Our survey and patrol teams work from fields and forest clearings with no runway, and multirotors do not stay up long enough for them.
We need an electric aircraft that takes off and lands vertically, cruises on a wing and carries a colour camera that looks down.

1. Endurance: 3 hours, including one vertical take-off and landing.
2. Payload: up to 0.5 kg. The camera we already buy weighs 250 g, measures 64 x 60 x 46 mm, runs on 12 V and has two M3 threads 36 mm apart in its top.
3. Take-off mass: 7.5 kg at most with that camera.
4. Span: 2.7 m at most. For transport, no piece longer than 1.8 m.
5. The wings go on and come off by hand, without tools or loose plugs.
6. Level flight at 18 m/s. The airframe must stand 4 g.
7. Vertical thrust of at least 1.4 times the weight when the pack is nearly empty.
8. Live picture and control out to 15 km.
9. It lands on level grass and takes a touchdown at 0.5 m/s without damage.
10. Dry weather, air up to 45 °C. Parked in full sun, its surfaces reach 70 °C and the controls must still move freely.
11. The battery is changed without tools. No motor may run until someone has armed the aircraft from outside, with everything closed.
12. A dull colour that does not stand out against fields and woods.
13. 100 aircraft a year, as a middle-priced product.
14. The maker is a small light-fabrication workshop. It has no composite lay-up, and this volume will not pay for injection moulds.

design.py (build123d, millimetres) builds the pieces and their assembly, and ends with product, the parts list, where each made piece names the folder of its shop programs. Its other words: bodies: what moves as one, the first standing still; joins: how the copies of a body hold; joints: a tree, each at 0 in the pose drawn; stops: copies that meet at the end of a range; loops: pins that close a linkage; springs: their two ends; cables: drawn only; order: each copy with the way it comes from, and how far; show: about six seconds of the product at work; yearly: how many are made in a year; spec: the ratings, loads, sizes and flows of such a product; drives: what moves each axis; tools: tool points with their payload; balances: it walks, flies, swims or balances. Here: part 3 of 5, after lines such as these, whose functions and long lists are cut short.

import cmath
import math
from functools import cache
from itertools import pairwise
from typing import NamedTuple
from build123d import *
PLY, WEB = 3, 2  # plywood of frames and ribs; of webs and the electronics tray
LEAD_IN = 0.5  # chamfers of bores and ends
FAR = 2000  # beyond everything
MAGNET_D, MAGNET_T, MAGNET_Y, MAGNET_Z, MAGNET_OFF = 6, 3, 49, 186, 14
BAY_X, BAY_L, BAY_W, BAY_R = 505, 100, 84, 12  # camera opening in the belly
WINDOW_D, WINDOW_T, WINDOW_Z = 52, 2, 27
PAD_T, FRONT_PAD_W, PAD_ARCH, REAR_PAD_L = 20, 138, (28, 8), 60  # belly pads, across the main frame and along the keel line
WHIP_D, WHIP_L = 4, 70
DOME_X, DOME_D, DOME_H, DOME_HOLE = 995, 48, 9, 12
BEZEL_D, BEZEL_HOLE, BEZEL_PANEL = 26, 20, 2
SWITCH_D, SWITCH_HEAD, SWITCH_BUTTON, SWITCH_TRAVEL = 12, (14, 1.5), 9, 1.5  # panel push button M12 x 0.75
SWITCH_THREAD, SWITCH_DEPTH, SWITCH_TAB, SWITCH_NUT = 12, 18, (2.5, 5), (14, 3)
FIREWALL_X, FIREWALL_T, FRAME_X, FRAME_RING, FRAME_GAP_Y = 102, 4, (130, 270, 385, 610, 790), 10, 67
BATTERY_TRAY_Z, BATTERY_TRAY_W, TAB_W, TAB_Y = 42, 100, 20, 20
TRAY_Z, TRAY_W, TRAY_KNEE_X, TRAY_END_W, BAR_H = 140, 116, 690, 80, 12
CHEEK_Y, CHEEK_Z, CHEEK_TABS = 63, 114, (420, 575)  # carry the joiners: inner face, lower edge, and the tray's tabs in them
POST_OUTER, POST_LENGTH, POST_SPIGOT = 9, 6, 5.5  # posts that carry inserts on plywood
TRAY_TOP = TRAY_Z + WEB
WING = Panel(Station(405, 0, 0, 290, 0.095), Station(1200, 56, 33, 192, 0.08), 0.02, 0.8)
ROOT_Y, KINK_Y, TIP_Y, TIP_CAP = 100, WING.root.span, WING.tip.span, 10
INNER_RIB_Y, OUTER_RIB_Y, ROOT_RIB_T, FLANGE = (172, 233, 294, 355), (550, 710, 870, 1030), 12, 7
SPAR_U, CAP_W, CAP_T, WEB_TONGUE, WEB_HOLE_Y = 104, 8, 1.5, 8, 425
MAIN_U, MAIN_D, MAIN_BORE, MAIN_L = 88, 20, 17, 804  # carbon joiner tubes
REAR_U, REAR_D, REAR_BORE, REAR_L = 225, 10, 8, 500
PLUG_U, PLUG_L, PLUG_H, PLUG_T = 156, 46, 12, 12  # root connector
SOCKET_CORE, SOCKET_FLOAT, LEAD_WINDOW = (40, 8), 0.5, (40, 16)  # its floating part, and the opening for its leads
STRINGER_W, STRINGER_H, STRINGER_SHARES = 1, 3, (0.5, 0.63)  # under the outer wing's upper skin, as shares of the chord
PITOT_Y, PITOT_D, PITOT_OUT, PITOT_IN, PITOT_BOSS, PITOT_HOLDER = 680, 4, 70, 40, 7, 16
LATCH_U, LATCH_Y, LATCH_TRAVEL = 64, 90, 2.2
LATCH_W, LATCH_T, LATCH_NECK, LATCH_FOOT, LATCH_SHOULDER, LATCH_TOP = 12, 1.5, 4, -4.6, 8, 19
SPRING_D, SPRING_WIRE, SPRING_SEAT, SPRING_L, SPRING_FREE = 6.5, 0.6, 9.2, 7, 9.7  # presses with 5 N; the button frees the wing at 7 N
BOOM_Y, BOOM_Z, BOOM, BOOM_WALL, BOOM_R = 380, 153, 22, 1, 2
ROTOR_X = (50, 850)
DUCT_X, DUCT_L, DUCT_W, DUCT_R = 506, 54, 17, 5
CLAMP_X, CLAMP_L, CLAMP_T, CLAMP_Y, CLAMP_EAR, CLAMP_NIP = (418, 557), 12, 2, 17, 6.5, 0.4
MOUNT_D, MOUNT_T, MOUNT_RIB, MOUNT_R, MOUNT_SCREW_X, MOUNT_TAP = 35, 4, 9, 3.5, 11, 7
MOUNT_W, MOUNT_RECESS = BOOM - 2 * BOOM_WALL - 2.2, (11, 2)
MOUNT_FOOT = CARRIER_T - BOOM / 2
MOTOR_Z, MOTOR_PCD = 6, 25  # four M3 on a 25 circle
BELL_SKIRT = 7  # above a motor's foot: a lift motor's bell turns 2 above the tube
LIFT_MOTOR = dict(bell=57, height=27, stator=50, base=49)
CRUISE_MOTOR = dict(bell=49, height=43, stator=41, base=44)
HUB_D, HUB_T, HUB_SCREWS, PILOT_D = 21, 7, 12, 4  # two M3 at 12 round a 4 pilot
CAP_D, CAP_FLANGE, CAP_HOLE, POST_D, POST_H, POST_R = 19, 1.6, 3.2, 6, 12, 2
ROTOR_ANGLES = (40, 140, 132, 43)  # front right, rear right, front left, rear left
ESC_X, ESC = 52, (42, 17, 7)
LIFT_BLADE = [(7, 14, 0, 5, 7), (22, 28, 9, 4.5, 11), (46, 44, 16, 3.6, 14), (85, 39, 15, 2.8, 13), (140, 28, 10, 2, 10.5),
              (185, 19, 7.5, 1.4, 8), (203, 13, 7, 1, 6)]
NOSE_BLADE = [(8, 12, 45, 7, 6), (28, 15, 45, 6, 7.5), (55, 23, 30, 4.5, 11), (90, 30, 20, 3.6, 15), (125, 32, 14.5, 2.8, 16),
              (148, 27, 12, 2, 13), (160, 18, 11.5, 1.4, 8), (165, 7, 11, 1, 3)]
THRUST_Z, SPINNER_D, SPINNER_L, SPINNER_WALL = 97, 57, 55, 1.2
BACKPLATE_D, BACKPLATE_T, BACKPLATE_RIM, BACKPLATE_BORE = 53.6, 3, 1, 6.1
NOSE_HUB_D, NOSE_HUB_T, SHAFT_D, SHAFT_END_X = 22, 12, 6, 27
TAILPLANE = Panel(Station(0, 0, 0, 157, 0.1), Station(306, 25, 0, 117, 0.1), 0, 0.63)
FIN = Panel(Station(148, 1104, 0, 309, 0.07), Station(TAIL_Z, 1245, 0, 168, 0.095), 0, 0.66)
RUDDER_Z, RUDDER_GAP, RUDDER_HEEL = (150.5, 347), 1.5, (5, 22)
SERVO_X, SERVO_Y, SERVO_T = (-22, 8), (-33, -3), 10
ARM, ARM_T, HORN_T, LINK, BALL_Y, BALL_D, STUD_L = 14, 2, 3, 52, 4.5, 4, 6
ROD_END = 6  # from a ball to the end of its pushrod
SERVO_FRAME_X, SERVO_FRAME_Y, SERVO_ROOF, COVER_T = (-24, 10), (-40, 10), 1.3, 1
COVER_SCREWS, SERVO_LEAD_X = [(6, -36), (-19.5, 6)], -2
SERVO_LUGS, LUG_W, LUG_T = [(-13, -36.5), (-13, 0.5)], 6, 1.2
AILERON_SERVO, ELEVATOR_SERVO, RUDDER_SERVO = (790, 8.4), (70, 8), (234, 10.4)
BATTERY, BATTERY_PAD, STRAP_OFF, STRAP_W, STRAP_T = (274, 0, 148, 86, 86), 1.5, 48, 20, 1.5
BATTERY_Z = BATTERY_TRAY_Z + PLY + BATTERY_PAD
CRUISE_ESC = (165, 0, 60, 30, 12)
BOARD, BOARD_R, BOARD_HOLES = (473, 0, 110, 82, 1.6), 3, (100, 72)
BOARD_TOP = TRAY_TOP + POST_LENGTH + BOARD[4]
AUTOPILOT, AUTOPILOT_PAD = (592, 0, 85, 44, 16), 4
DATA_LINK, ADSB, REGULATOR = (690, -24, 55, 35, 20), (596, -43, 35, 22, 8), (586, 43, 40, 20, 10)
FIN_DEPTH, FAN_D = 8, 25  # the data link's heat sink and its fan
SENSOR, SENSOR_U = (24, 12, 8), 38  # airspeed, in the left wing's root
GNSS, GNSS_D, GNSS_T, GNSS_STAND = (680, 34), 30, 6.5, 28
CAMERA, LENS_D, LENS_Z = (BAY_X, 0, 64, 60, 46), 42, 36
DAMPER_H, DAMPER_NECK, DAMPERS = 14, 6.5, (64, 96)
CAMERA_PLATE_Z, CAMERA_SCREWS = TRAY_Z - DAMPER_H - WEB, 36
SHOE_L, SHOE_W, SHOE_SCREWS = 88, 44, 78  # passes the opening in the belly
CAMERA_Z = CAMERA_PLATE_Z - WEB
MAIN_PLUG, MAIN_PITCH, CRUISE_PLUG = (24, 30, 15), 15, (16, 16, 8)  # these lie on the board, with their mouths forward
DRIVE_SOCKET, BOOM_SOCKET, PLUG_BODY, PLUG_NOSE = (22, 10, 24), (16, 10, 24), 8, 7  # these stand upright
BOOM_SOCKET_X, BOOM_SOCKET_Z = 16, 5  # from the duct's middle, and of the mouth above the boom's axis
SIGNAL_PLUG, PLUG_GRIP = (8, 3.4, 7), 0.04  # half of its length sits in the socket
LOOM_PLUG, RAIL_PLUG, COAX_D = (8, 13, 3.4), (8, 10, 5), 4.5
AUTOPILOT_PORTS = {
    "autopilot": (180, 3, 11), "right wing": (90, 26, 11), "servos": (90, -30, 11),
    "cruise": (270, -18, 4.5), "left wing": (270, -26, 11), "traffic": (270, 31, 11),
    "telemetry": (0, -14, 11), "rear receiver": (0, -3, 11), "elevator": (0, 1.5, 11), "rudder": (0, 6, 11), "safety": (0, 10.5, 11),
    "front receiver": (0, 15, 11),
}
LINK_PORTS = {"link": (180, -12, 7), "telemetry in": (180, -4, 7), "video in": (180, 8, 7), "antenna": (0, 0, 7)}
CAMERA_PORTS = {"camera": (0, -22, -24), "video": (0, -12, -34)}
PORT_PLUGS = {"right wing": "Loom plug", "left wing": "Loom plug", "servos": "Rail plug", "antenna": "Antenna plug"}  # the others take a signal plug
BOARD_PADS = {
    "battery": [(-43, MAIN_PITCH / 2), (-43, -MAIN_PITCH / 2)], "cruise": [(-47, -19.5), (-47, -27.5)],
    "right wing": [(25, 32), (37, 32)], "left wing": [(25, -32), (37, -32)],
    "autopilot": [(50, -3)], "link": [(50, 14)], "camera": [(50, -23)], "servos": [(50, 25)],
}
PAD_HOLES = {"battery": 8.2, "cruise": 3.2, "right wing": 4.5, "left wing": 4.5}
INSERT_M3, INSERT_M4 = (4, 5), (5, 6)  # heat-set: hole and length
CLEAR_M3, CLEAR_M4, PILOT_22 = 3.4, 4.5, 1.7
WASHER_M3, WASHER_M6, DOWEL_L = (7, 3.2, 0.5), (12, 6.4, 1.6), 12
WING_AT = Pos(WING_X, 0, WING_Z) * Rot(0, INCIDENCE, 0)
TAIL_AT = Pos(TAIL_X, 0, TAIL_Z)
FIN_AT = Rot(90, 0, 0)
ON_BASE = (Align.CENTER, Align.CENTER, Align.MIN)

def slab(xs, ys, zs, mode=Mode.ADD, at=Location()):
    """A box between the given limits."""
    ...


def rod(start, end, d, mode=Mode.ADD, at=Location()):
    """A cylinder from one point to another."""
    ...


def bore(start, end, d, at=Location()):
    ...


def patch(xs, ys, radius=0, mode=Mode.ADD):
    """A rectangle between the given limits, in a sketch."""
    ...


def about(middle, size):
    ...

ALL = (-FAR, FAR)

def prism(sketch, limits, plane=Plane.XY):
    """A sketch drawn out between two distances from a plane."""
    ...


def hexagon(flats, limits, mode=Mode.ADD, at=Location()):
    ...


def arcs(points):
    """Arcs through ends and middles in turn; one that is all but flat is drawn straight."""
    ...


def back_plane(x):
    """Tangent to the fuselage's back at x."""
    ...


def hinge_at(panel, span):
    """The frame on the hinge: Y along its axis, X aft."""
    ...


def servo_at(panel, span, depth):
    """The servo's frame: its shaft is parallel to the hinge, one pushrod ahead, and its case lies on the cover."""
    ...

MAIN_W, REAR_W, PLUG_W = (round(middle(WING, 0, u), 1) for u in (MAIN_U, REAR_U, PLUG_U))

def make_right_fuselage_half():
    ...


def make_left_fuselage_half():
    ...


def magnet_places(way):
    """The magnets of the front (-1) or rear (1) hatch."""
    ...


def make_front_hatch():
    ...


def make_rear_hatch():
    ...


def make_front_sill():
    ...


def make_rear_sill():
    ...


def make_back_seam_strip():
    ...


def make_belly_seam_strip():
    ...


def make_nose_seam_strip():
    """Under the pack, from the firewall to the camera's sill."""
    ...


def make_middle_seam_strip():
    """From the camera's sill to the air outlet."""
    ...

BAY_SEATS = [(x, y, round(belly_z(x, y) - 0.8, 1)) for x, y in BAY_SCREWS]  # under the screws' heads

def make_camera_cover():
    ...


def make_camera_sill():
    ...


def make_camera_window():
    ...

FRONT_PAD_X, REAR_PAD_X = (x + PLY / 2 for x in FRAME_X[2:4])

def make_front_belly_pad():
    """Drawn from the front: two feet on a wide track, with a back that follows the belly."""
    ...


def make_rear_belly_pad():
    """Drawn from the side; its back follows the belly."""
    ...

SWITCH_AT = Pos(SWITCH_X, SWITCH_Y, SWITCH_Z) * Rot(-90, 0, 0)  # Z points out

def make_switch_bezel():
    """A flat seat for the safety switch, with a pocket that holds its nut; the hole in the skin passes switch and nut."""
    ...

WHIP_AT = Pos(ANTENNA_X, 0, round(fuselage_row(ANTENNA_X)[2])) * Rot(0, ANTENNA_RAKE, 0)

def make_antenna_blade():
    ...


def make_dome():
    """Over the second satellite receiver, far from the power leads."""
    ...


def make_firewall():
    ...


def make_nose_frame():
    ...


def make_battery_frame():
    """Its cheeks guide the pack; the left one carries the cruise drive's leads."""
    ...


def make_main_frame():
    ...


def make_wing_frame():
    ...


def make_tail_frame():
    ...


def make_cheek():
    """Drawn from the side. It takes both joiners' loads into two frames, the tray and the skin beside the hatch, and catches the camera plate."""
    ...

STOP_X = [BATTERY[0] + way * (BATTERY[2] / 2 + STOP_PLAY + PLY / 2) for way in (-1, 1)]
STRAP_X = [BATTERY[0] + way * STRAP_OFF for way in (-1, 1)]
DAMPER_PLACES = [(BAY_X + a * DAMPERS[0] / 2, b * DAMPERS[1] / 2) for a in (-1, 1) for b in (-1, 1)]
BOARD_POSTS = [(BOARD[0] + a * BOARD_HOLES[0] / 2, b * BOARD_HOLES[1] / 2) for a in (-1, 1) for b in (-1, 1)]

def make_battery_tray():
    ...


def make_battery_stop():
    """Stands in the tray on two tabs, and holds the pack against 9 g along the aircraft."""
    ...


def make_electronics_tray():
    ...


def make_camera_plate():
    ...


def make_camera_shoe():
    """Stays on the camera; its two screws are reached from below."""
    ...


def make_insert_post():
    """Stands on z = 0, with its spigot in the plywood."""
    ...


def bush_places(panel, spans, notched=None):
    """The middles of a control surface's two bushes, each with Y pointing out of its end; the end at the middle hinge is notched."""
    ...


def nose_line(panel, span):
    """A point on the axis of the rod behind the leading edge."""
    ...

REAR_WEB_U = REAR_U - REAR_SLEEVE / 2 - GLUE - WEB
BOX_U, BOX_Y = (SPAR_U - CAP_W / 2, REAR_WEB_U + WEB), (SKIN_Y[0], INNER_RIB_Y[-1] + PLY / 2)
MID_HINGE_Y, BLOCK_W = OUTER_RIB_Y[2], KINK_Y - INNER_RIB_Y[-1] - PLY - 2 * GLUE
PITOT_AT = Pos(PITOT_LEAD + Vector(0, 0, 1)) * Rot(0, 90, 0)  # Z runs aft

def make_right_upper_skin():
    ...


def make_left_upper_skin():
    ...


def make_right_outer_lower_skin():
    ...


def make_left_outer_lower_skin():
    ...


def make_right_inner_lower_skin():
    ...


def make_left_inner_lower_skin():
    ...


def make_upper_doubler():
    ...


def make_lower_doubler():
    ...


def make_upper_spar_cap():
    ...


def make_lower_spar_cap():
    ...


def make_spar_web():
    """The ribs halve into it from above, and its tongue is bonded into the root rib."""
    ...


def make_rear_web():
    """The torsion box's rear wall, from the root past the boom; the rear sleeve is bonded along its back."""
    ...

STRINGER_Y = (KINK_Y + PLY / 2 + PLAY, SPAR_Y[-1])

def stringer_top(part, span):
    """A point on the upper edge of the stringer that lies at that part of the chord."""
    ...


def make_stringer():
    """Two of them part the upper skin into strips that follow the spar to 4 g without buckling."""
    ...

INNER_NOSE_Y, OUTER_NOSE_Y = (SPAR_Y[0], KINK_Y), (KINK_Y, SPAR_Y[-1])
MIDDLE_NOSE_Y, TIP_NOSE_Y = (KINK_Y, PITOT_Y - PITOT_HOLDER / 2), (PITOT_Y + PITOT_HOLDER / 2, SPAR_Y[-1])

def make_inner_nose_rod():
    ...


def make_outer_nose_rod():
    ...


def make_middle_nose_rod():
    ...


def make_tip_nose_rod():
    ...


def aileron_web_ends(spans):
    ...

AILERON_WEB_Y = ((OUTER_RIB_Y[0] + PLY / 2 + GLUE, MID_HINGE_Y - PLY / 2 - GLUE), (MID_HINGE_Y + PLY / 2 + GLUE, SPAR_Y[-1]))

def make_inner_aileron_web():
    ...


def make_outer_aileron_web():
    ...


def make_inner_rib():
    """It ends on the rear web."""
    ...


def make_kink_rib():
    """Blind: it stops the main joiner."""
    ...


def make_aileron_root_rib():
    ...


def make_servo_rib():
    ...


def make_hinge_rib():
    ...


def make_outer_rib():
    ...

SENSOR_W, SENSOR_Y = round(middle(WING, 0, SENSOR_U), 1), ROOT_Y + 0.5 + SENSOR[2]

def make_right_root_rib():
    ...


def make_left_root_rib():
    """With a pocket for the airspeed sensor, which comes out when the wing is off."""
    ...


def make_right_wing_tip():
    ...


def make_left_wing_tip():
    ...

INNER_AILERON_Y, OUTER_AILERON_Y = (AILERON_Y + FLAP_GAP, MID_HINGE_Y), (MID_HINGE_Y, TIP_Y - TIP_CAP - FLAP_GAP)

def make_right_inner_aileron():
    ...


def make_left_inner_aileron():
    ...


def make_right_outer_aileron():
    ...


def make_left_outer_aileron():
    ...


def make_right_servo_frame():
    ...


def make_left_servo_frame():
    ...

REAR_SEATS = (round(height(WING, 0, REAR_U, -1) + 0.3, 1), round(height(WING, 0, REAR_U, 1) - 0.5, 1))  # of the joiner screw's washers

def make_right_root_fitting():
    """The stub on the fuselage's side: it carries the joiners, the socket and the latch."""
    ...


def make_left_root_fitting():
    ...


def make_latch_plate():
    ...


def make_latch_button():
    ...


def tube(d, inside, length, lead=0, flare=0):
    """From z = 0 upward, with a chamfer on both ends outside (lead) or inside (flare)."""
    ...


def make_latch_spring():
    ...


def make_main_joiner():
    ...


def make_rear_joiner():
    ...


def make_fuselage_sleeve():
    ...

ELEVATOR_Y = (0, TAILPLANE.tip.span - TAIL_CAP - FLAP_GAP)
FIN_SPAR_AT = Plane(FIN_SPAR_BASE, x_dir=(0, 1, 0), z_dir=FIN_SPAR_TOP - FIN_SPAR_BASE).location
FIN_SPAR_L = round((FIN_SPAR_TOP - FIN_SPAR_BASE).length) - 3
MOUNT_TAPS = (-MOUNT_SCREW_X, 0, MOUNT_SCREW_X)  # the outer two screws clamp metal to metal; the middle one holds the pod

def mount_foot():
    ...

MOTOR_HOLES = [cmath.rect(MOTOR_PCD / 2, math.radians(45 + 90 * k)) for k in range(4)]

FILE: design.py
@cache
def make_motor_mount():
    """A table for the motor, on a cross that stands on the carrier."""
    floor, under = MOUNT_FOOT, MOTOR_Z - MOUNT_T
    with BuildPart() as mount:
        rod((0, 0, under), (0, 0, MOTOR_Z), MOUNT_D)
        add(prism(mount_foot(), (floor, under)))
        for p in MOTOR_HOLES:
            bore((p.real, p.imag, under), (p.real, p.imag, MOTOR_Z), CLEAR_M3)
        for x in MOUNT_TAPS:
            bore((x, 0, floor), (x, 0, floor + MOUNT_TAP), 3)
            bore((x, 0, floor), (x, 0, MOTOR_Z), 2.5)
        bore((0, 0, MOTOR_Z - MOUNT_RECESS[1]), (0, 0, MOTOR_Z), MOUNT_RECESS[0])  # for the shaft's circlip
    return mount.part


def motor_base(bell, height, stator, base):
    with BuildPart() as part:
        with BuildSketch():
            Circle(base / 2)
            with PolarLocations(base / 2, 4):
                Circle(base * 0.19, mode=Mode.SUBTRACT)
            with Locations(*((p.real, p.imag) for p in MOTOR_HOLES)):
                Circle(1.5, mode=Mode.SUBTRACT)
        extrude(amount=4)
        rod((0, 0, 0), (0, 0, height - 5.5), 18)  # the tube for the two bearings
        bore((0, 0, 0), (0, 0, height), 11)
    return part.part


def motor_windings(bell, height, stator, base):
    with BuildPart() as part:
        rod((0, 0, 9), (0, 0, height - 8), stator)  # laminations
        rod((0, 0, 6), (0, 0, height - 5.5), stator - 3)  # coils
        bore((0, 0, 0), (0, 0, height), 18)
        with PolarLocations(stator * 0.42, 12, 15):
            Box(stator * 0.3, 1.6, 2 * height, mode=Mode.SUBTRACT)
    return part.part


def motor_bell(bell, height, stator, base):
    with BuildPart() as part:
        rod((0, 0, BELL_SKIRT), (0, 0, height - 1.5), bell)
        chamfer(part.edges().sort_by(Axis.Z)[-1], 1.5)
        bore((0, 0, 0), (0, 0, height - 3.5), stator + 0.6)  # inside the magnets
        rod((0, 0, height - 5), (0, 0, height), 18)
        rod((0, 0, 0.5), (0, 0, height), 5)
    return part.part


@cache
def make_motor_bearing():
    """685ZZ, 5 x 11 x 5."""
    with BuildPart() as bearing:
        rod((0, 0, 0), (0, 0, 5), 11)
        bore((0, 0, 0), (0, 0, 5), 5.04)
    return bearing.part


@cache
def make_lift_motor_base():
    return motor_base(**LIFT_MOTOR)


@cache
def make_lift_motor_windings():
    return motor_windings(**LIFT_MOTOR)


@cache
def make_lift_motor_bell():
    seat = LIFT_MOTOR["height"]
    with BuildPart() as bell:
        add(motor_bell(**LIFT_MOTOR))
        rod((0, 0, seat), (0, 0, seat + 4), PILOT_D)
        chamfer(bell.edges().sort_by(Axis.Z)[-1], LEAD_IN)
        for x in (-HUB_SCREWS / 2, HUB_SCREWS / 2):
            bore((x, 0, seat - 4), (x, 0, seat), 3)
    return bell.part


def blade(rows, hand):
    """One blade along +X, for a propeller that turns anticlockwise (1) or clockwise (-1) about Z."""
    sections = []
    for radius, chord, pitch, thick, lead in rows:
        turn = cmath.rect(1, math.radians(pitch))
        corners = [lead, lead - chord * 0.4 + 0.75j * thick, lead - chord, lead - chord * 0.4 - 0.25j * thick]
        nose, back, tail, face = (Vector(radius, hand * (p * turn).real, (p * turn).imag) for p in corners)
        sections.append(Wire(arcs([nose, back, tail, face, nose])))
    return Solid.make_loft(sections)


def lift_rotor(hand):
    with BuildPart() as rotor:
        with Locations((0, 0, HUB_T / 2 + 1.2)), PolarLocations(0, 2):
            add(blade(LIFT_BLADE, hand))
        rod((0, 0, 0), (0, 0, HUB_T), HUB_D)
        bore((0, 0, HUB_T), (0, 0, 2 * HUB_T), HUB_D)
        for x, d in ((-HUB_SCREWS / 2, 3.1), (0, PILOT_D + 0.05), (HUB_SCREWS / 2, 3.1)):
            bore((x, 0, 0), (x, 0, HUB_T), d)
    return rotor.part


@cache
def make_clockwise_rotor():
    return lift_rotor(-1)


@cache
def make_anticlockwise_rotor():
    return lift_rotor(1)


def make_rotor_cap():
    with BuildPart() as cap:
        rod((0, 0, 0), (0, 0, POST_H), POST_D)
        fillet(cap.edges().sort_by(Axis.Z)[-1], POST_R)
        rod((0, 0, 0), (0, 0, CAP_FLANGE), CAP_D)
        for x in (-HUB_SCREWS / 2, HUB_SCREWS / 2):
            bore((x, 0, 0), (x, 0, CAP_FLANGE), CAP_HOLE)
    return cap.part


def make_lift_controller():
    with BuildPart() as controller:
        Box(*ESC, align=ON_BASE)
        fillet(controller.edges().group_by(Axis.Z)[-1].filter_by(Axis.X), 1.5)
    return controller.part


# ---------------------------------------------------------------- cruise drive: Z points forward

CRUISE_SEAT = FIREWALL_X - SPINNER_L


def make_cruise_motor_base():
    return motor_base(**CRUISE_MOTOR)


def make_cruise_motor_windings():
    return motor_windings(**CRUISE_MOTOR)


def make_cruise_motor_bell():
    top, end = CRUISE_MOTOR["height"], FIREWALL_X - SHAFT_END_X
    with BuildPart() as bell:
        add(motor_bell(**CRUISE_MOTOR))
        with BuildSketch(Plane.XY.offset(top - 4)):
            with PolarLocations(15, 6):
                Circle(4.5)
        extrude(amount=4, mode=Mode.SUBTRACT)
        rod((0, 0, top), (0, 0, CRUISE_SEAT), 18)  # knurled seat
        rod((0, 0, top), (0, 0, end), SHAFT_D)
        chamfer(bell.edges().sort_by(Axis.Z)[-1], LEAD_IN)
        bore((0, 0, end - 8), (0, 0, end), 3)
    return bell.part


def make_spinner_backplate():
    with BuildPart() as plate:
        rod((0, 0, 0), (0, 0, BACKPLATE_RIM), SPINNER_D)
        rod((0, 0, 0), (0, 0, BACKPLATE_T), BACKPLATE_D)
        bore((0, 0, 0), (0, 0, BACKPLATE_T), BACKPLATE_BORE)
    return plate.part


def make_nose_propeller():
    with BuildPart() as propeller:
        with Locations((0, 0, NOSE_HUB_T / 2)), PolarLocations(0, 2):
            add(blade(NOSE_BLADE, 1))
        rod((0, 0, 0), (0, 0, NOSE_HUB_T), NOSE_HUB_D)
        bore((0, 0, 0), (0, 0, NOSE_HUB_T), SHAFT_D + 0.05)
    return propeller.part


SPINNER_SEAT = SPINNER_L - 1.7  # under the head of the screw that forms its tip


def make_spinner():
    r, rim = SPINNER_D / 2, BACKPLATE_RIM
    column = SPINNER_L - SHAFT_END_X
    with BuildPart() as spinner:
        with BuildSketch(Plane.XZ):
            with BuildLine():
                ThreePointArc((r, rim), (r * 0.72, SPINNER_L * 0.55), (3.4, SPINNER_SEAT))
                Polyline((3.4, SPINNER_SEAT), (1.6, SPINNER_SEAT), (1.6, column), (3.2, column), (3.2, SPINNER_SEAT - 5), (6.2, SPINNER_SEAT - 5))
                ThreePointArc((6.2, SPINNER_SEAT - 5), (r * 0.72 - 1.5, SPINNER_L * 0.55), (r - SPINNER_WALL, rim))
                Line((r - SPINNER_WALL, rim), (r, rim))
            make_face()
        revolve(axis=Axis.Z)
        with BuildSketch(Plane.YZ):
            patch(about(0, 14), (-10, BACKPLATE_T + NOSE_HUB_T + 2), 3)  # for the blades
        extrude(amount=SPINNER_D, both=True, mode=Mode.SUBTRACT)
    return spinner.part


# ---------------------------------------------------------------- equipment


def case(size, radius=2):
    """A unit's housing, standing on z = 0."""
    with BuildPart() as housing:
        with BuildSketch():
            RectangleRounded(*size[-3:-1], radius)
        extrude(amount=size[-1])
    return housing.part


def port_places(size, ports):
    """On a unit's sides, with X pointing out."""
    return {name: Rot(0, 0, side) * Pos(size[3 if side % 180 else 2] / 2, along, z) for name, (side, along, z) in ports.items()}


@cache
def keyed_plug(size, less=0, latch=True):
    """One corner is cut off as a key. Only the thumb tab of its latch is drawn"""
    length, width, high = size
    with BuildPart() as plug:
        Box(length, width - less, high - less)
        chamfer(plug.edges().filter_by(Axis.X).group_by(Axis.Z)[-1].sort_by(Axis.Y)[-1], 1.2)
        if latch:
            slab((0.5, length / 2), about(-0.6, width / 2), (0, high / 2 + 0.6))
    return plug.part


def make_signal_plug(less=0):
    return keyed_plug(SIGNAL_PLUG, less)


def make_servo_plug():
    return keyed_plug(SIGNAL_PLUG)


def make_loom_plug(less=0):
    return keyed_plug(LOOM_PLUG, less)

def make_rail_plug(less=0):
    return keyed_plug(RAIL_PLUG, less, latch=False)


def make_antenna_plug(less=0):
    with BuildPart() as plug:
        Cylinder((COAX_D - less) / 2, SIGNAL_PLUG[0], rotation=(0, 90, 0))
        chamfer(plug.edges().sort_by(Axis.X)[0], LEAD_IN)
    return plug.part


def plug_of(port):
    return PORT_PLUGS.get(port, "Signal plug")


def cut_sockets(size, ports):
    shapes = {"Signal plug": make_signal_plug, "Loom plug": make_loom_plug, "Rail plug": make_rail_plug, "Antenna plug": make_antenna_plug}
    for port, at in port_places(size, ports).items():
        add(at * shapes[plug_of(port)](PLUG_GRIP), mode=Mode.SUBTRACT)


BATTERY_LEADS = (-BATTERY[2] / 2 + 15, BATTERY[4] + 5.5)  # where they leave the pack, from the middle of its base


def make_battery():
    with BuildPart() as pack:
        Box(*BATTERY[2:], align=ON_BASE)
        fillet(pack.edges().filter_by(Axis.X).group_by(Axis.Z)[-1], 6)
        slab((-BATTERY[2] / 2, BATTERY_LEADS[0]), (-14, 14), (BATTERY[4], BATTERY[4] + 11))
    return pack.part


def make_battery_pad():
    with BuildPart() as pad:
        with BuildSketch():
            RectangleRounded(BATTERY[2] - 8, BATTERY[3] - 8, 6)
            with GridLocations(44, 0, 3, 1):
                RectangleRounded(30, 48, 6, mode=Mode.SUBTRACT)
        extrude(amount=BATTERY_PAD)
    return pad.part


def make_battery_strap():
    """Drawn tight round pack and tray; Z runs across its width."""
    with BuildPart() as strap:
        for grow, mode in ((STRAP_T, Mode.ADD), (0, Mode.SUBTRACT)):
            with BuildSketch() as loop:
                patch(about(0, BATTERY[3] + 2 * grow), (BATTERY_TRAY_Z - grow, BATTERY_Z + BATTERY[4] + grow))
                fillet(loop.vertices().group_by(Axis.Y)[-1], 6 + grow)
            extrude(amount=STRAP_W / 2, both=True, mode=mode)
    return strap.part


def pads_middle(name):
    return sum(map(Vector, BOARD_PADS[name]), Vector()) / 2


def solder_pins(name):
    for pad in BOARD_PADS[name]:
        at = Vector(pad) - pads_middle(name)
        rod((at.X, at.Y, -BOARD[4] - 1), at, PAD_HOLES[name] - 0.2)


def lying_nose(size):
    """What enters a socket that lies on the board; one corner is cut off as a key."""
    with BuildPart() as nose:
        slab((-size[0] / 2, 0), about(0, size[1] - 2), (1, size[2] - 1))
        chamfer(nose.edges().filter_by(Axis.X).group_by(Axis.Z)[-1].sort_by(Axis.Y)[-1], 2)
    return nose.part


def lying_socket(size, name):
    """Its mouth faces -X."""
    with BuildPart() as socket:
        add(case(size, 1))
        add(lying_nose(size), mode=Mode.SUBTRACT)
        solder_pins(name)
    return socket.part


def lying_plug(size):
    with BuildPart() as plug:
        add(case(size, 1))
        add(Pos(size[0], 0, 0) * lying_nose(size))
        chamfer(plug.edges().group_by(Axis.X)[-1], LEAD_IN)
    return plug.part


def make_battery_socket():
    return lying_socket(MAIN_PLUG, "battery")


def make_battery_plug():
    return lying_plug(MAIN_PLUG)


def make_cruise_socket():
    return lying_socket(CRUISE_PLUG, "cruise")


def make_cruise_plug():
    return lying_plug(CRUISE_PLUG)


def upright_nose(size):
    """What enters an upright socket, below z = 0; one corner is cut off as a key."""
    with BuildPart() as nose:
        slab(about(0, size[0] - 2), about(0, size[1] - 2), (-PLUG_NOSE, 0))
        chamfer(nose.edges().filter_by(Axis.Z).group_by(Axis.X)[-1].sort_by(Axis.Y)[-1], 2)
    return nose.part


def upright_socket(size):
    with BuildPart() as socket:
        add(case(size, 1))
        add(Pos(0, 0, size[2]) * upright_nose(size), mode=Mode.SUBTRACT)
    return socket.part


def upright_plug(size):
    """It stands on the socket's mouth, and its leads leave sideways."""
    with BuildPart() as plug:
        add(case((*size[:2], PLUG_BODY), 1))
        add(upright_nose(size))
        chamfer(plug.edges().group_by(Axis.Z)[0], LEAD_IN)
    return plug.part


def make_drive_socket():
    with BuildPart() as socket:
        add(upright_socket(DRIVE_SOCKET))
        solder_pins("right wing")
    return socket.part


def make_drive_plug():
    return upright_plug(DRIVE_SOCKET)


@cache
def make_boom_socket():
    return upright_socket(BOOM_SOCKET)


@cache
def make_boom_plug():
    """It passes through the carrier's channel and the duct with its controller's leads."""
    return upright_plug(BOOM_SOCKET)


def make_power_board():
    with BuildPart() as board:
        add(case(BOARD, BOARD_R))
        with GridLocations(*BOARD_HOLES, 2, 2):
            Hole(1.6)
        for name, d in PAD_HOLES.items():
            with Locations(*BOARD_PADS[name]):
                Hole(d / 2)
    return board.part


def make_cruise_controller():
    with BuildPart() as controller:
        add(case(CRUISE_ESC))
        with Locations((0, 0, CRUISE_ESC[4])), GridLocations(0, 4, 1, 6):
            Box(CRUISE_ESC[2] - 16, 2, 5, mode=Mode.SUBTRACT)  # cooling fins
    return controller.part


def make_autopilot():
    with BuildPart() as autopilot:
        add(case(AUTOPILOT, 5))
        cut_sockets(AUTOPILOT, AUTOPILOT_PORTS)
        with Locations((0, 0, AUTOPILOT[4])), GridLocations(13, 18, 5, 2):
            Box(9, 4.5, 8, mode=Mode.SUBTRACT)  # spare sockets
    return autopilot.part


def make_autopilot_pad():
    return case((AUTOPILOT[2] - 6, AUTOPILOT[3] - 6, AUTOPILOT_PAD), 4)


def make_data_link():
    """Its fan drives air through the fins, which keeps its 6 W to 15 K over the fuselage's air. The blades are left out"""
    top = DATA_LINK[4]
    with BuildPart() as link:
        add(case(DATA_LINK))
        cut_sockets(DATA_LINK, LINK_PORTS)
        with Locations((0, 0, top)), GridLocations(0, 4, 1, 8):
            Box(DATA_LINK[2], 2.5, 2 * FIN_DEPTH, mode=Mode.SUBTRACT)
        bore((0, 0, top - FIN_DEPTH), (0, 0, top), FAN_D)
        rod((0, 0, top - FIN_DEPTH), (0, 0, top - 1), FAN_D / 2)
    return link.part


def make_traffic_receiver():
    return case(ADSB)


def make_servo_regulator():
    with BuildPart() as regulator:
        add(case(REGULATOR))
        with Locations((0, 0, REGULATOR[4])), GridLocations(0, 4, 1, 4):
            Box(REGULATOR[2] - 8, 2, 4, mode=Mode.SUBTRACT)  # cooling fins
    return regulator.part


BUTTON_FOOT = SWITCH_HEAD[1] - 2.5


def make_safety_switch():
    """Its head lies on z = 0."""
    pitch, length = SWITCH_TAB
    with BuildPart() as switch:
        rod((0, 0, 0), (0, 0, SWITCH_HEAD[1]), SWITCH_HEAD[0])
        chamfer(switch.edges().sort_by(Axis.Z)[-1], 0.8)
        rod((0, 0, -SWITCH_THREAD), (0, 0, 0), SWITCH_D)
        rod((0, 0, -SWITCH_DEPTH), (0, 0, 0), SWITCH_D - 2)
        for y in (-pitch, pitch):
            slab(about(0, 2.2), about(y, 0.5), (-SWITCH_DEPTH - length, -SWITCH_DEPTH))
        bore((0, 0, BUTTON_FOOT - SWITCH_TRAVEL), (0, 0, SWITCH_HEAD[1]), SWITCH_BUTTON + 0.2)
    return switch.part


def make_switch_button():
    with BuildPart() as button:
        rod((0, 0, BUTTON_FOOT), (0, 0, SWITCH_HEAD[1] + 0.3), SWITCH_BUTTON)
        fillet(button.edges().sort_by(Axis.Z)[-1], 0.25)
    return button.part


def make_switch_nut():
    with BuildPart() as nut:
        hexagon(SWITCH_NUT[0], (-BEZEL_PANEL - SWITCH_NUT[1], -BEZEL_PANEL))
        bore((0, 0, -SWITCH_THREAD), (0, 0, 0), SWITCH_D)
    return nut.part


def make_satellite_receiver():
    return tube(GNSS_D, 0, GNSS_T, LEAD_IN)


def make_receiver_stand():
    with BuildPart() as stand:
        add(tube(GNSS_D, GNSS_D - 2, GNSS_STAND))
        add(tube(GNSS_D, GNSS_D - 10, 1.2))
        with Locations((0, 0, GNSS_STAND - 1.2)):
            add(tube(GNSS_D, GNSS_D - 10, 1.2))
        with Locations((0, 0, GNSS_STAND / 2)), PolarLocations(GNSS_D / 2, 4):
            Box(12, 14, GNSS_STAND - 8, mode=Mode.SUBTRACT)
    return stand.part


def make_antenna():
    return tube(WHIP_D, 0, WHIP_L, LEAD_IN)


def make_camera():
    """It hangs below z = 0 and looks down."""
    with BuildPart() as camera:
        with Locations((0, 0, -CAMERA[4])):
            add(case(CAMERA, 5))
        cut_sockets(CAMERA, CAMERA_PORTS)
        rod((0, 0, LENS_Z - CAMERA_Z), (0, 0, -1), LENS_D)
        bore((0, 0, LENS_Z - CAMERA_Z), (0, 0, LENS_Z - CAMERA_Z + 2), LENS_D - 8)
        for x in about(0, CAMERA_SCREWS):
            bore((x, 0, -6), (x, 0, 0), 3)
    return camera.part


def make_camera_damper():
    """A hollow rubber ball with a grommet at each end; its middle lies at the origin."""
    h, neck = DAMPER_H / 2, DAMPER_NECK / 2
    with BuildPart() as damper:
        with BuildSketch(Plane.XZ):
            with BuildLine():
                ThreePointArc((4.5, -h), (7, 0), (4.5, h))
                for end in (-h, h):
                    way = math.copysign(1, end)
                    Polyline((4.5, end), (neck, end), (neck, end + way * WEB), (4, end + way * WEB), (neck - 0.3, end + way * (WEB + 2)), (2, end + way * (WEB + 2)), (2, 0))
            make_face()
        revolve(axis=Axis.Z)
    return damper.part


def make_pitot_tube():
    with BuildPart() as pitot:
        rod((0, 0, -PITOT_OUT), (0, 0, PITOT_IN), PITOT_D)
        fillet(pitot.edges().sort_by(Axis.Z)[0], 1.2)
        bore((0, 0, -PITOT_OUT), (0, 0, PITOT_IN), 1.2)
    return pitot.part


def make_airspeed_sensor():
    with BuildPart() as sensor:
        add(case(SENSOR, 1))
        for x in (-3, 3):
            rod((x, 0, -8), (x, 0, 0), 2.4)
    return sensor.part


def connector_pins(grow):
    for x in (-15.5, 15.5):
        rod((x, 0, -7 - grow), (x, 0, 0), 5 + 2 * grow, Mode.SUBTRACT if grow else Mode.ADD)
    slab(about(0, 20 + 2 * grow), about(0, 5 + 2 * grow), (-7 - grow, 0), Mode.SUBTRACT if grow else Mode.ADD)


def make_wing_plug():
    """Its pins point to -Z; their chamfers draw the socket into line."""
    with BuildPart() as plug:
        add(case((PLUG_L, PLUG_H, PLUG_T), 1))
        connector_pins(0)
        chamfer(plug.edges().group_by(Axis.Z)[0], 0.8)
    return plug.part


def socket_core(room=0):
    """With two ears that keep it in its frame; room is left beside it and toward the wing."""
    length, high = (size + 2 * room for size in SOCKET_CORE)
    with BuildPart() as core:
        slab(about(0, length), about(0, high), (-PLUG_T, 0))
        slab(about(0, length + 3), about(0, high - 2), (-8, room - 5))
    return core.part


def make_wing_socket():
    """It floats by more than the play of joiners and latch, so that no load of the wing reaches the contacts."""
    with BuildPart() as socket:
        add(socket_core())
        connector_pins(0.05)
    return socket.part


def make_wing_socket_frame():
    with BuildPart() as holder:
        with Locations((0, 0, -PLUG_T)):
            add(case((PLUG_L, PLUG_H, PLUG_T), 1))
        add(socket_core(SOCKET_FLOAT), mode=Mode.SUBTRACT)
    return holder.part


SERVO_PORT = Plane((SERVO_LEAD_X, SERVO_Y[0], 0), x_dir=(0, -1, 0), z_dir=(1, 0, 0)).location


def make_servo_case():
    with BuildPart() as servo:
        slab(SERVO_X, SERVO_Y, about(0, SERVO_T))
        fillet(servo.edges().filter_by(Axis.Y), 1)
        with BuildSketch():
            (x, first), (_, last) = SERVO_LUGS
            patch(about(x, LUG_W), (first - LUG_W / 2, last + LUG_W / 2), 2)
            with Locations(*SERVO_LUGS):
                Circle(1.2, mode=Mode.SUBTRACT)
        extrude(amount=LUG_T / 2, both=True)
        add(SERVO_PORT * make_signal_plug(PLUG_GRIP), mode=Mode.SUBTRACT)
        bore((0, SERVO_Y[1] - 6, 0), (0, 0, 0), 5.06)
    return servo.part


def make_servo_output():
    """The splined shaft with its arm, which points to -Z."""
    with BuildPart() as output:
        with BuildSketch(Plane.XZ):
            Circle(4)
            Polygon((-4, 0), (-2.8, -ARM), (2.8, -ARM), (4, 0), align=None)
            with Locations((0, -ARM)):
                Circle(2.8)
                Circle(1.05, mode=Mode.SUBTRACT)
        extrude(amount=ARM_T / 2, both=True)
        rod((0, SERVO_Y[1] - 5.95, 0), (0, 0, 0), 5)
    return output.part


STUD_END = ARM_T / 2 - BALL_Y - STUD_L


def make_link_ball():
    """The ball lies at the origin, and its M2 stud points to -Y."""
    with BuildPart() as ball:
        Sphere(BALL_D / 2, rotation=(90, 0, 0))
        slab(ALL, (BALL_D / 2 - 0.3, FAR), ALL, Mode.SUBTRACT)
        rod((0, STUD_END, 0), (0, 0, 0), 2)
        rod((0, ARM_T / 2 - BALL_Y, 0), (0, ARM_T / 2 - BALL_Y + 1.2, 0), 4)
    return ball.part


def make_link_socket():
    with BuildPart() as socket:
        rod((0, -1.3, 0), (0, 1.3, 0), 6.6)
        rod((2.9, 0, 0), (13, 0, 0), 3.8)
        Sphere(BALL_D / 2 + 0.01, rotation=(90, 0, 0), mode=Mode.SUBTRACT)
        bore((ROD_END - 1, 0, 0), (13, 0, 0), 2)
    return socket.part


def make_pushrod():
    with BuildPart() as pushrod:
        rod((0, 0, 0), (0, 0, 2 * ROD_END - LINK), 2)
    return pushrod.part


# ---------------------------------------------------------------- fasteners: a screw's shank points to -Z


def button_screw(d, length):
    """ISO 7380."""
    r, high = 0.95 * d, 0.55 * d
    with BuildPart() as screw:
        with BuildSketch(Plane.XZ):
            with BuildLine():
                crown = ThreePointArc((r, 0.15 * high), (0.74 * r, 0.65 * high), (0.42 * r, high))
                Polyline(crown @ 1, (0, high), (0, -length), (0.38 * d, -length), (d / 2, 0.12 * d - length), (d / 2, 0), (r, 0), crown @ 0)
            make_face()
        revolve(axis=Axis.Z)
        hexagon(0.63 * d, (0.35 * high, high), Mode.SUBTRACT)
    return screw.part


def tapping_screw(length):
    """2.2 mm, pan head."""
    with BuildPart() as screw:
        with BuildSketch(Plane.XZ):
            Polygon((0, -length), (0.2, -length), (1.1, 1.76 - length), (1.1, 0), (2.1, 0), (2.1, 1.06), (1.4, 1.83), (0, 1.83), align=None)
        revolve(axis=Axis.Z)
        with Locations((0, 0, 1.83)), PolarLocations(0, 2, angular_range=180):
            Box(2.2, 0.5, 2, mode=Mode.SUBTRACT)
    return screw.part


def lock_nut(d, flats, hexagon_high, high):
    """ISO 10511, with a nylon ring."""
    with BuildPart() as nut:
        hexagon(flats, (0, hexagon_high))
        with Locations((0, 0, hexagon_high)):
            Cone(0.47 * flats, 0.4 * flats, high - hexagon_high, align=ON_BASE)
        bore((0, 0, 0), (0, 0, high), d)
    return nut.part


def heat_set_insert(d, size):
    with BuildPart() as insert:
        rod((0, 0, -size[1]), (0, 0, 0), size[0])
        bore((0, 0, -size[1]), (0, 0, 0), d)
    return insert.part


@cache
def make_motor_screw():
    return button_screw(3, 8)


@cache
def make_pod_screw():
    return button_screw(3, 12)


@cache
def make_mount_screw():
    return button_screw(3, 10)


@cache
def make_cap_screw():
    return button_screw(3, 12)


@cache
def make_clamp_screw():
    return button_screw(3, 16)


def make_pin_screw():
    return button_screw(3, 10)


def make_camera_screw():
    return button_screw(3, 6)


def make_shoe_screw():
    return button_screw(3, 10)


def make_board_screw():
    return button_screw(3, 6)


def make_joiner_screw():
    return button_screw(3, 20)


def make_spinner_screw():
    return button_screw(3, 30)


def make_tail_screw():
    return button_screw(4, 16)


@cache
def make_servo_cover_screw():
    return tapping_screw(6.5)


@cache
def make_servo_screw():
    return tapping_screw(6.5)


def make_camera_cover_screw():
    return tapping_screw(9.5)


def make_ball_nut():
    return lock_nut(2, 4, 1.6, 2.2)


def make_joiner_nut():
    return lock_nut(3, 5.5, 2.4, 4)


def make_propeller_nut():
    return lock_nut(SHAFT_D, 10, 5.2, 7)


def make_propeller_washer():
    return tube(*WASHER_M6)


def make_clamp_washer():
    return tube(*WASHER_M3)


def make_joiner_washer():
    return tube(*WASHER_M3)


def make_post_insert():
    return heat_set_insert(3, INSERT_M3)


def make_clamp_insert():
    return heat_set_insert(3, INSERT_M3)


def make_tail_insert():
    return heat_set_insert(4, INSERT_M4)


def make_flap_dowel():
    return tube(2, 0, DOWEL_L, 0.2)


def make_tail_dowel():
    return tube(3, 0, DOWEL_L, 0.3)


def make_magnet():
    return tube(MAGNET_D, 0, MAGNET_T, 0.2)


# ---------------------------------------------------------------- where the copies lie; right before left


def pair(at, even="y", thick=0):
    """A place on the right and its twin on the left, for a piece that is even about its own x, y or middle z."""
    twin = Plane(at * Pos(0, 0, thick))
    origin, x, z = (Vector(v.X, -v.Y, v.Z) for v in (twin.origin, twin.x_dir, twin.z_dir))
    return [at, Plane(origin, x_dir=-x if even == "x" else x, z_dir=-z if even == "z" else z).location]


def both_sides(places, even="y", thick=0):
    return [pair(at, even, thick)[side] for side in (0, 1) for at in places]


def four(places, shift=Location(), even="y", thick=0):
    """For the right and left aileron, the elevator and the rudder."""
    return pair(places[0] * shift, even, thick) + [at * shift for at in places[1:]]


def spanwise(u, y, w):
    """Z runs out along the span."""
    return Pos(u, y, w) * Rot(-90, 0, 0)


def across(x):
    return Plane.YZ.offset(x).location


def rib_places(surface, *spans):
    return both_sides([surface * Plane.XZ.offset(-span - PLY / 2).location for span in spans], "z", PLY)


def aileron_web_places(spans):
    inner, outer = (Vector(p.X, p.Y, 0) for p in aileron_web_ends(spans))
    return pair(WING_AT * Plane(inner, x_dir=outer - inner, y_dir=(0, 0, 1)).location * Pos(0, 0, -WEB), "z", WEB)


def nose_rod_places(surface, panel, spans):
    inner, outer = (nose_line(panel, span) for span in spans)
    return pair(surface * Plane((inner + outer) / 2, z_dir=outer - inner).location)


def stringer_at(part):
    inner, outer = (stringer_top(part, span) for span in STRINGER_Y)
    return WING_AT * Plane((inner + outer) / 2, x_dir=(outer - inner).cross(Vector(0, 0, 1)), y_dir=outer - inner).location


def on_board(name):
    return Pos(*BOARD[:2], BOARD_TOP) * Pos(pads_middle(name))


def on_tray(unit, lift=0):
    return Pos(*unit[:2], TRAY_TOP + lift)


def bearing_places(motor, height, **_):
    return [motor * Pos(0, 0, z) for z in (0.5, height - 10.5)]


def motor_screw_places(motor, grip):
    return [motor * Pos(p.real, p.imag, -grip) * UPSIDE_DOWN for p in MOTOR_HOLES]


UPSIDE_DOWN, UPRIGHT = Rot(180, 0, 0), Rot(90, 0, 0)
PODS = both_sides([Pos(x, BOOM_Y, BOOM_Z) * Rot(0, 0, turn) for x, turn in zip(ROTOR_X, (0, 180))])
MOTORS = [at * Pos(0, 0, MOTOR_Z) for at in PODS]
BELLS = [Pos(at.position) * Rot(0, 0, angle) for at, angle in zip(MOTORS, ROTOR_ANGLES)]
HUBS = [at * Pos(0, 0, LIFT_MOTOR["height"]) for at in BELLS]
CLAMPS = both_sides([Pos(x, BOOM_Y, BOOM_Z) for x in CLAMP_X])
EARS = [at * Pos(0, y, 0) for at in CLAMPS for y in (-CLAMP_Y, CLAMP_Y)]
NOSE_AT = Plane((FIREWALL_X, 0, THRUST_Z), x_dir=(0, 1, 0), z_dir=(-1, 0, 0)).location
SPINNER_AT = NOSE_AT * Pos(0, 0, CRUISE_SEAT)
LATCHES = pair(WING_AT * Pos(LATCH_U, LATCH_Y, 0))
PLUGS = pair(WING_AT * spanwise(PLUG_U, ROOT_Y, PLUG_W))
SURFACES = [(WING_AT, WING, *AILERON_SERVO), (TAIL_AT, TAILPLANE, *ELEVATOR_SERVO), (FIN_AT, FIN, *RUDDER_SERVO)]
SERVOS = [at * servo_at(panel, span, depth) for at, panel, span, depth in SURFACES]
HORNS = [at * hinge_at(panel, span) for at, panel, span, _ in SURFACES]
BALL_AT, COVER_Z = Pos(0, BALL_Y, -ARM), -SERVO_T / 2 - COVER_T
RODS = [at * BALL_AT * Rot(0, -math.degrees(math.asin((row[3] - SERVO_T / 2) / LINK)), 0) for at, row in zip(SERVOS, SURFACES)]
PITOT_TUBE_AT = pair(WING_AT * PITOT_AT)[1]
SENSOR_AT = WING_AT * spanwise(SENSOR_U, -SENSOR_Y, SENSOR_W)
SERVO_PLUGS = [at * SERVO_PORT for at in four(SERVOS, even="z")]
JOINER_SCREWS = pair(WING_AT * Pos(REAR_U, LATCH_Y, REAR_SEATS[1]))
JOINER_NUTS = pair(WING_AT * Pos(REAR_U, LATCH_Y, REAR_SEATS[0]) * UPSIDE_DOWN)
UNDER_EARS = [at * Pos(0, 0, BOOM / 2 - CLAMP_NIP - CLAMP_EAR) * UPSIDE_DOWN for at in EARS]
ON_WASHER = Pos(0, 0, WASHER_M3[2])
POSTS = [*(on_tray(place) for place in BOARD_POSTS), *(Pos(x, 0, CAMERA_PLATE_Z + WEB) for x in about(BAY_X, SHOE_SCREWS))]
SOCKET_AT, CRUISE_SOCKET_AT, DRIVE_SOCKETS = on_board("battery"), on_board("cruise"), [on_board("right wing"), on_board("left wing")]
BOOM_PLUGS = both_sides([Pos(x, BOOM_Y, BOOM_Z + BOOM_SOCKET_Z) * UPSIDE_DOWN for x in about(DUCT_X, 2 * BOOM_SOCKET_X)])
TAIL_PLUG_AT = FIN_SPAR_AT * Pos(0, 0, FIN_SPAR_L)
BOXES = pair(WING_AT * Pos(0, sum(BOX_Y) / 2, 0))
AILERON_BUSHES = [hinge_at(WING, OUTER_RIB_Y[0]), hinge_at(WING, MID_HINGE_Y),
                  *(at for spans in (INNER_AILERON_Y, OUTER_AILERON_Y) for at in bush_places(WING, spans, MID_HINGE_Y))]
BUSHES = [*both_sides([WING_AT * at for at in AILERON_BUSHES], "x"), TAIL_AT * hinge_at(TAILPLANE, 0),
          *both_sides([TAIL_AT * at for at in bush_places(TAILPLANE, ELEVATOR_Y, 0)], "x"), *(FIN_AT * at for at in bush_places(FIN, RUDDER_Z))]
RECEIVERS = [on_tray(GNSS, GNSS_STAND), back_plane(DOME_X).location * Pos(0, 0, DOME_H - 1 - GNSS_T)]
UNITS = [("Autopilot", on_tray(AUTOPILOT, AUTOPILOT_PAD), AUTOPILOT, AUTOPILOT_PORTS), ("Data link", on_tray(DATA_LINK), DATA_LINK, LINK_PORTS),
         ("Camera", Pos(BAY_X, 0, CAMERA_Z), CAMERA, CAMERA_PORTS)]
PORTS = {name: at * place for _, at, size, ports in UNITS for name, place in port_places(size, ports).items()}
PLUGGED = {kind: [port for port in PORTS if plug_of(port) == kind] for kind in map(plug_of, PORTS)}
MAGNETS = [Pos(x, y, MAGNET_Z - drop) for drop in (MAGNET_T, 0) for way in (-1, 1) for x, y in magnet_places(way)]

if __name__ == "__main__":
    assembly = Compound(children=[
        Location() * make_right_fuselage_half(),  # Right fuselage half-1
        Location() * make_left_fuselage_half(),  # Left fuselage half-1
        Location() * make_back_seam_strip(),  # Back seam strip-1
        Location() * make_belly_seam_strip(),  # Belly seam strip-1
        Location() * make_nose_seam_strip(),  # Nose seam strip-1
        Location() * make_middle_seam_strip(),  # Middle seam strip-1
        Location() * make_front_sill(),  # Front sill-1
        Location() * make_rear_sill(),  # Rear sill-1
        Location() * make_front_hatch(),  # Front hatch-1
        Location() * make_rear_hatch(),  # Rear hatch-1
        *[at * make_magnet() for at in MAGNETS],  # Magnet
        Location() * make_camera_sill(),  # Camera sill-1
        Location() * make_camera_cover(),  # Camera cover-1
        Pos(BAY_X, 0, WINDOW_Z) * make_camera_window(),  # Camera window-1
        *[Pos(seat) * UPSIDE_DOWN * make_camera_cover_screw() for seat in BAY_SEATS],  # Camera cover screw
        across(FRONT_PAD_X - PAD_T / 2) * make_front_belly_pad(),  # Front belly pad-1
        Pos(REAR_PAD_X, PAD_T / 2, 0) * UPRIGHT * make_rear_belly_pad(),  # Rear belly pad-1
        Location() * make_switch_bezel(),  # Switch bezel-1
        SWITCH_AT * make_safety_switch(),  # Safety switch-1
        SWITCH_AT * make_switch_button(),  # Switch button-1
        SWITCH_AT * make_switch_nut(),  # Switch nut-1
        Location() * make_antenna_blade(),  # Antenna blade-1
        WHIP_AT * Pos(0, 0, -2) * make_antenna(),  # Antenna-1
        Location() * make_dome(),  # Dome-1
        across(FIREWALL_X) * make_firewall(),  # Firewall-1
        across(FRAME_X[0]) * make_nose_frame(),  # Nose frame-1
        across(FRAME_X[1]) * make_battery_frame(),  # Battery frame-1
        across(FRAME_X[2]) * make_main_frame(),  # Main frame-1
        across(FRAME_X[3]) * make_wing_frame(),  # Wing frame-1
        across(FRAME_X[4]) * make_tail_frame(),  # Tail frame-1
        Pos(0, 0, BATTERY_TRAY_Z) * make_battery_tray(),  # Battery tray-1
        *[Pos(0, 0, BATTERY_TRAY_Z) * across(x - PLY / 2) * make_battery_stop() for x in STOP_X],  # Battery stop
        *[at * make_cheek() for at in pair(Pos(0, CHEEK_Y + PLY, 0) * UPRIGHT, "z", PLY)],  # Cheek
        Pos(0, 0, TRAY_Z) * make_electronics_tray(),  # Electronics tray-1
        Pos(*BATTERY[:2], BATTERY_TRAY_Z + PLY) * make_battery_pad(),  # Battery pad-1
        Pos(*BATTERY[:2], BATTERY_Z) * make_battery(),  # Battery-1
        *[across(x) * make_battery_strap() for x in STRAP_X],  # Battery strap
        on_tray(BOARD, POST_LENGTH) * make_power_board(),  # Power board-1
        SOCKET_AT * make_battery_socket(),  # Battery socket-1
        SOCKET_AT * Pos(-MAIN_PLUG[0], 0, 0) * make_battery_plug(),  # Battery plug-1
        CRUISE_SOCKET_AT * make_cruise_socket(),  # Cruise socket-1
        CRUISE_SOCKET_AT * Pos(-CRUISE_PLUG[0], 0, 0) * make_cruise_plug(),  # Cruise plug-1
        *[at * make_drive_socket() for at in DRIVE_SOCKETS],  # Drive socket
        *[at * Pos(0, 0, DRIVE_SOCKET[2]) * make_drive_plug() for at in DRIVE_SOCKETS],  # Drive plug
        *[at * make_insert_post() for at in POSTS],  # Insert post
        *[at * Pos(0, 0, POST_LENGTH) * make_post_insert() for at in POSTS],  # Post insert
        *[Pos(x, y, BOARD_TOP) * make_board_screw() for x, y in BOARD_POSTS],  # Board screw
        on_tray(AUTOPILOT) * make_autopilot_pad(),  # Autopilot pad-1
        on_tray(AUTOPILOT, AUTOPILOT_PAD) * make_autopilot(),  # Autopilot-1
        on_tray(DATA_LINK) * make_data_link(),  # Data link-1
        on_tray(ADSB) * make_traffic_receiver(),  # Traffic receiver-1
        on_tray(REGULATOR) * make_servo_regulator(),  # Servo regulator-1
        on_tray(GNSS) * make_receiver_stand(),  # Receiver stand-1
        *[at * make_satellite_receiver() for at in RECEIVERS],  # Satellite receiver
        *[Pos(x, y, TRAY_Z - DAMPER_H / 2) * make_camera_damper() for x, y in DAMPER_PLACES],  # Camera damper
        Pos(BAY_X, 0, CAMERA_PLATE_Z) * make_camera_plate(),  # Camera plate-1
        Pos(BAY_X, 0, CAMERA_Z) * make_camera_shoe(),  # Camera shoe-1
        Pos(BAY_X, 0, CAMERA_Z) * make_camera(),  # Camera-1
        *[Pos(x, 0, CAMERA_PLATE_Z) * make_camera_screw() for x in about(BAY_X, CAMERA_SCREWS)],  # Camera screw
        *[Pos(x, 0, CAMERA_Z) * UPSIDE_DOWN * make_shoe_screw() for x in about(BAY_X, SHOE_SCREWS)],  # Shoe screw
        *[PORTS[port] * make_signal_plug() for port in PLUGGED["Signal plug"]],  # Signal plug
        *[PORTS[port] * make_loom_plug() for port in PLUGGED["Loom plug"]],  # Loom plug
        *[PORTS[port] * make_rail_plug() for port in PLUGGED["Rail plug"]],  # Rail plug
        *[PORTS[port] * make_antenna_plug() for port in PLUGGED["Antenna plug"]],  # Antenna plug
        # Cruise drive
        Pos(*CRUISE_ESC[:2], BATTERY_TRAY_Z + PLY) * make_cruise_controller(),  # Cruise controller-1
        NOSE_AT * make_cruise_motor_base(),  # Cruise motor base-1
        NOSE_AT * make_cruise_motor_windings(),  # Cruise motor windings-1
        *[at * make_motor_bearing() for at in bearing_places(NOSE_AT, **CRUISE_MOTOR)],  # Cruise motor bearing
        NOSE_AT * make_cruise_motor_bell(),  # Cruise motor bell-1
        SPINNER_AT * make_spinner_backplate(),  # Spinner backplate-1
        SPINNER_AT * Pos(0, 0, BACKPLATE_T) * make_nose_propeller(),  # Nose propeller-1
        SPINNER_AT * Pos(0, 0, BACKPLATE_T + NOSE_HUB_T) * make_propeller_washer(),  # Propeller washer-1
        SPINNER_AT * Pos(0, 0, BACKPLATE_T + NOSE_HUB_T + WASHER_M6[2]) * make_propeller_nut(),  # Propeller nut-1
        SPINNER_AT * make_spinner(),  # Spinner-1
        SPINNER_AT * Pos(0, 0, SPINNER_SEAT) * make_spinner_screw(),  # Spinner screw-1
        # Wing roots
        WING_AT * make_right_root_fitting(),  # Right root fitting-1
        WING_AT * make_left_root_fitting(),  # Left root fitting-1
        WING_AT * spanwise(MAIN_U, -ROOT_Y, MAIN_W) * make_fuselage_sleeve(),  # Fuselage sleeve-1
        WING_AT * spanwise(MAIN_U, -MAIN_L / 2, MAIN_W) * make_main_joiner(),  # Main joiner-1
        WING_AT * spanwise(REAR_U, -REAR_L / 2, REAR_W) * make_rear_joiner(),  # Rear joiner-1
        *[at * make_joiner_washer() for at in JOINER_SCREWS + JOINER_NUTS],  # Joiner washer
        *[at * ON_WASHER * make_joiner_screw() for at in JOINER_SCREWS],  # Joiner screw
        *[at * ON_WASHER * make_joiner_nut() for at in JOINER_NUTS],  # Joiner nut
        *[at * make_wing_socket() for at in PLUGS],  # Wing socket
        *[at * make_wing_socket_frame() for at in PLUGS],  # Wing socket frame
        *[at * Pos(0, LATCH_T / 2, 0) * UPRIGHT * make_latch_plate() for at in LATCHES],  # Latch plate

        *[at * Pos(0, 0, SPRING_SEAT) * make_latch_spring() for at in LATCHES],  # Latch spring
        *[at * Pos(0, 0, SPRING_SEAT + SPRING_L) * make_latch_button() for at in LATCHES],  # Latch button
        # Wings
        WING_AT * make_right_upper_skin(),  # Right upper skin-1
        WING_AT * make_left_upper_skin(),  # Left upper skin-1
        WING_AT * make_right_inner_lower_skin(),  # Right inner lower skin-1
        WING_AT * make_left_inner_lower_skin(),  # Left inner lower skin-1
        WING_AT * make_right_outer_lower_skin(),  # Right outer lower skin-1
        WING_AT * make_left_outer_lower_skin(),  # Left outer lower skin-1
        WING_AT * make_right_root_rib(),  # Right root rib-1
        WING_AT * make_left_root_rib(),  # Left root rib-1
        WING_AT * make_right_wing_tip(),  # Right wing tip-1
        WING_AT * make_left_wing_tip(),  # Left wing tip-1
        WING_AT * make_right_servo_frame(),  # Right servo frame-1
        WING_AT * make_left_servo_frame(),  # Left servo frame-1
        WING_AT * make_right_inner_aileron(),  # Right inner aileron-1
        WING_AT * make_left_inner_aileron(),  # Left inner aileron-1
        WING_AT * make_right_outer_aileron(),  # Right outer aileron-1
        WING_AT * make_left_outer_aileron(),  # Left outer aileron-1
        *[at * make_upper_spar_cap() for at in pair(WING_AT * across(SPAR_U), "z")],  # Upper spar cap
        *[at * make_lower_spar_cap() for at in pair(WING_AT * across(SPAR_U), "z")],  # Lower spar cap
        *[at * make_spar_web() for at in pair(WING_AT * across(SPAR_U - WEB / 2), "z", WEB)],  # Spar web
        *[at * make_rear_web() for at in pair(WING_AT * across(REAR_WEB_U), "z", WEB)],  # Rear web
        *[at * make_upper_doubler() for at in BOXES],  # Upper doubler
        *[at * make_lower_doubler() for at in BOXES],  # Lower doubler
        *[at * make_stringer() for at in both_sides([stringer_at(part) for part in STRINGER_SHARES])],  # Stringer
        *[at * make_inner_nose_rod() for at in nose_rod_places(WING_AT, WING, INNER_NOSE_Y)],  # Inner nose rod
        nose_rod_places(WING_AT, WING, OUTER_NOSE_Y)[0] * make_outer_nose_rod(),  # Outer nose rod-1
        nose_rod_places(WING_AT, WING, MIDDLE_NOSE_Y)[1] * make_middle_nose_rod(),  # Middle nose rod-1
        nose_rod_places(WING_AT, WING, TIP_NOSE_Y)[1] * make_tip_nose_rod(),  # Tip nose rod-1
        *[at * make_inner_rib() for at in rib_places(WING_AT, *INNER_RIB_Y)],  # Inner rib
        *[at * make_kink_rib() for at in rib_places(WING_AT, KINK_Y)],  # Kink rib
        *[at * make_aileron_root_rib() for at in rib_places(WING_AT, OUTER_RIB_Y[0])],  # Aileron root rib
        *[at * make_servo_rib() for at in rib_places(WING_AT, OUTER_RIB_Y[1])],  # Servo rib
        *[at * make_hinge_rib() for at in rib_places(WING_AT, OUTER_RIB_Y[2])],  # Hinge rib
        *[at * make_outer_rib() for at in rib_places(WING_AT, OUTER_RIB_Y[3])],  # Outer rib
        *[at * make_inner_aileron_web() for at in aileron_web_places(AILERON_WEB_Y[0])],  # Inner aileron web
        *[at * make_outer_aileron_web() for at in aileron_web_places(AILERON_WEB_Y[1])],  # Outer aileron web
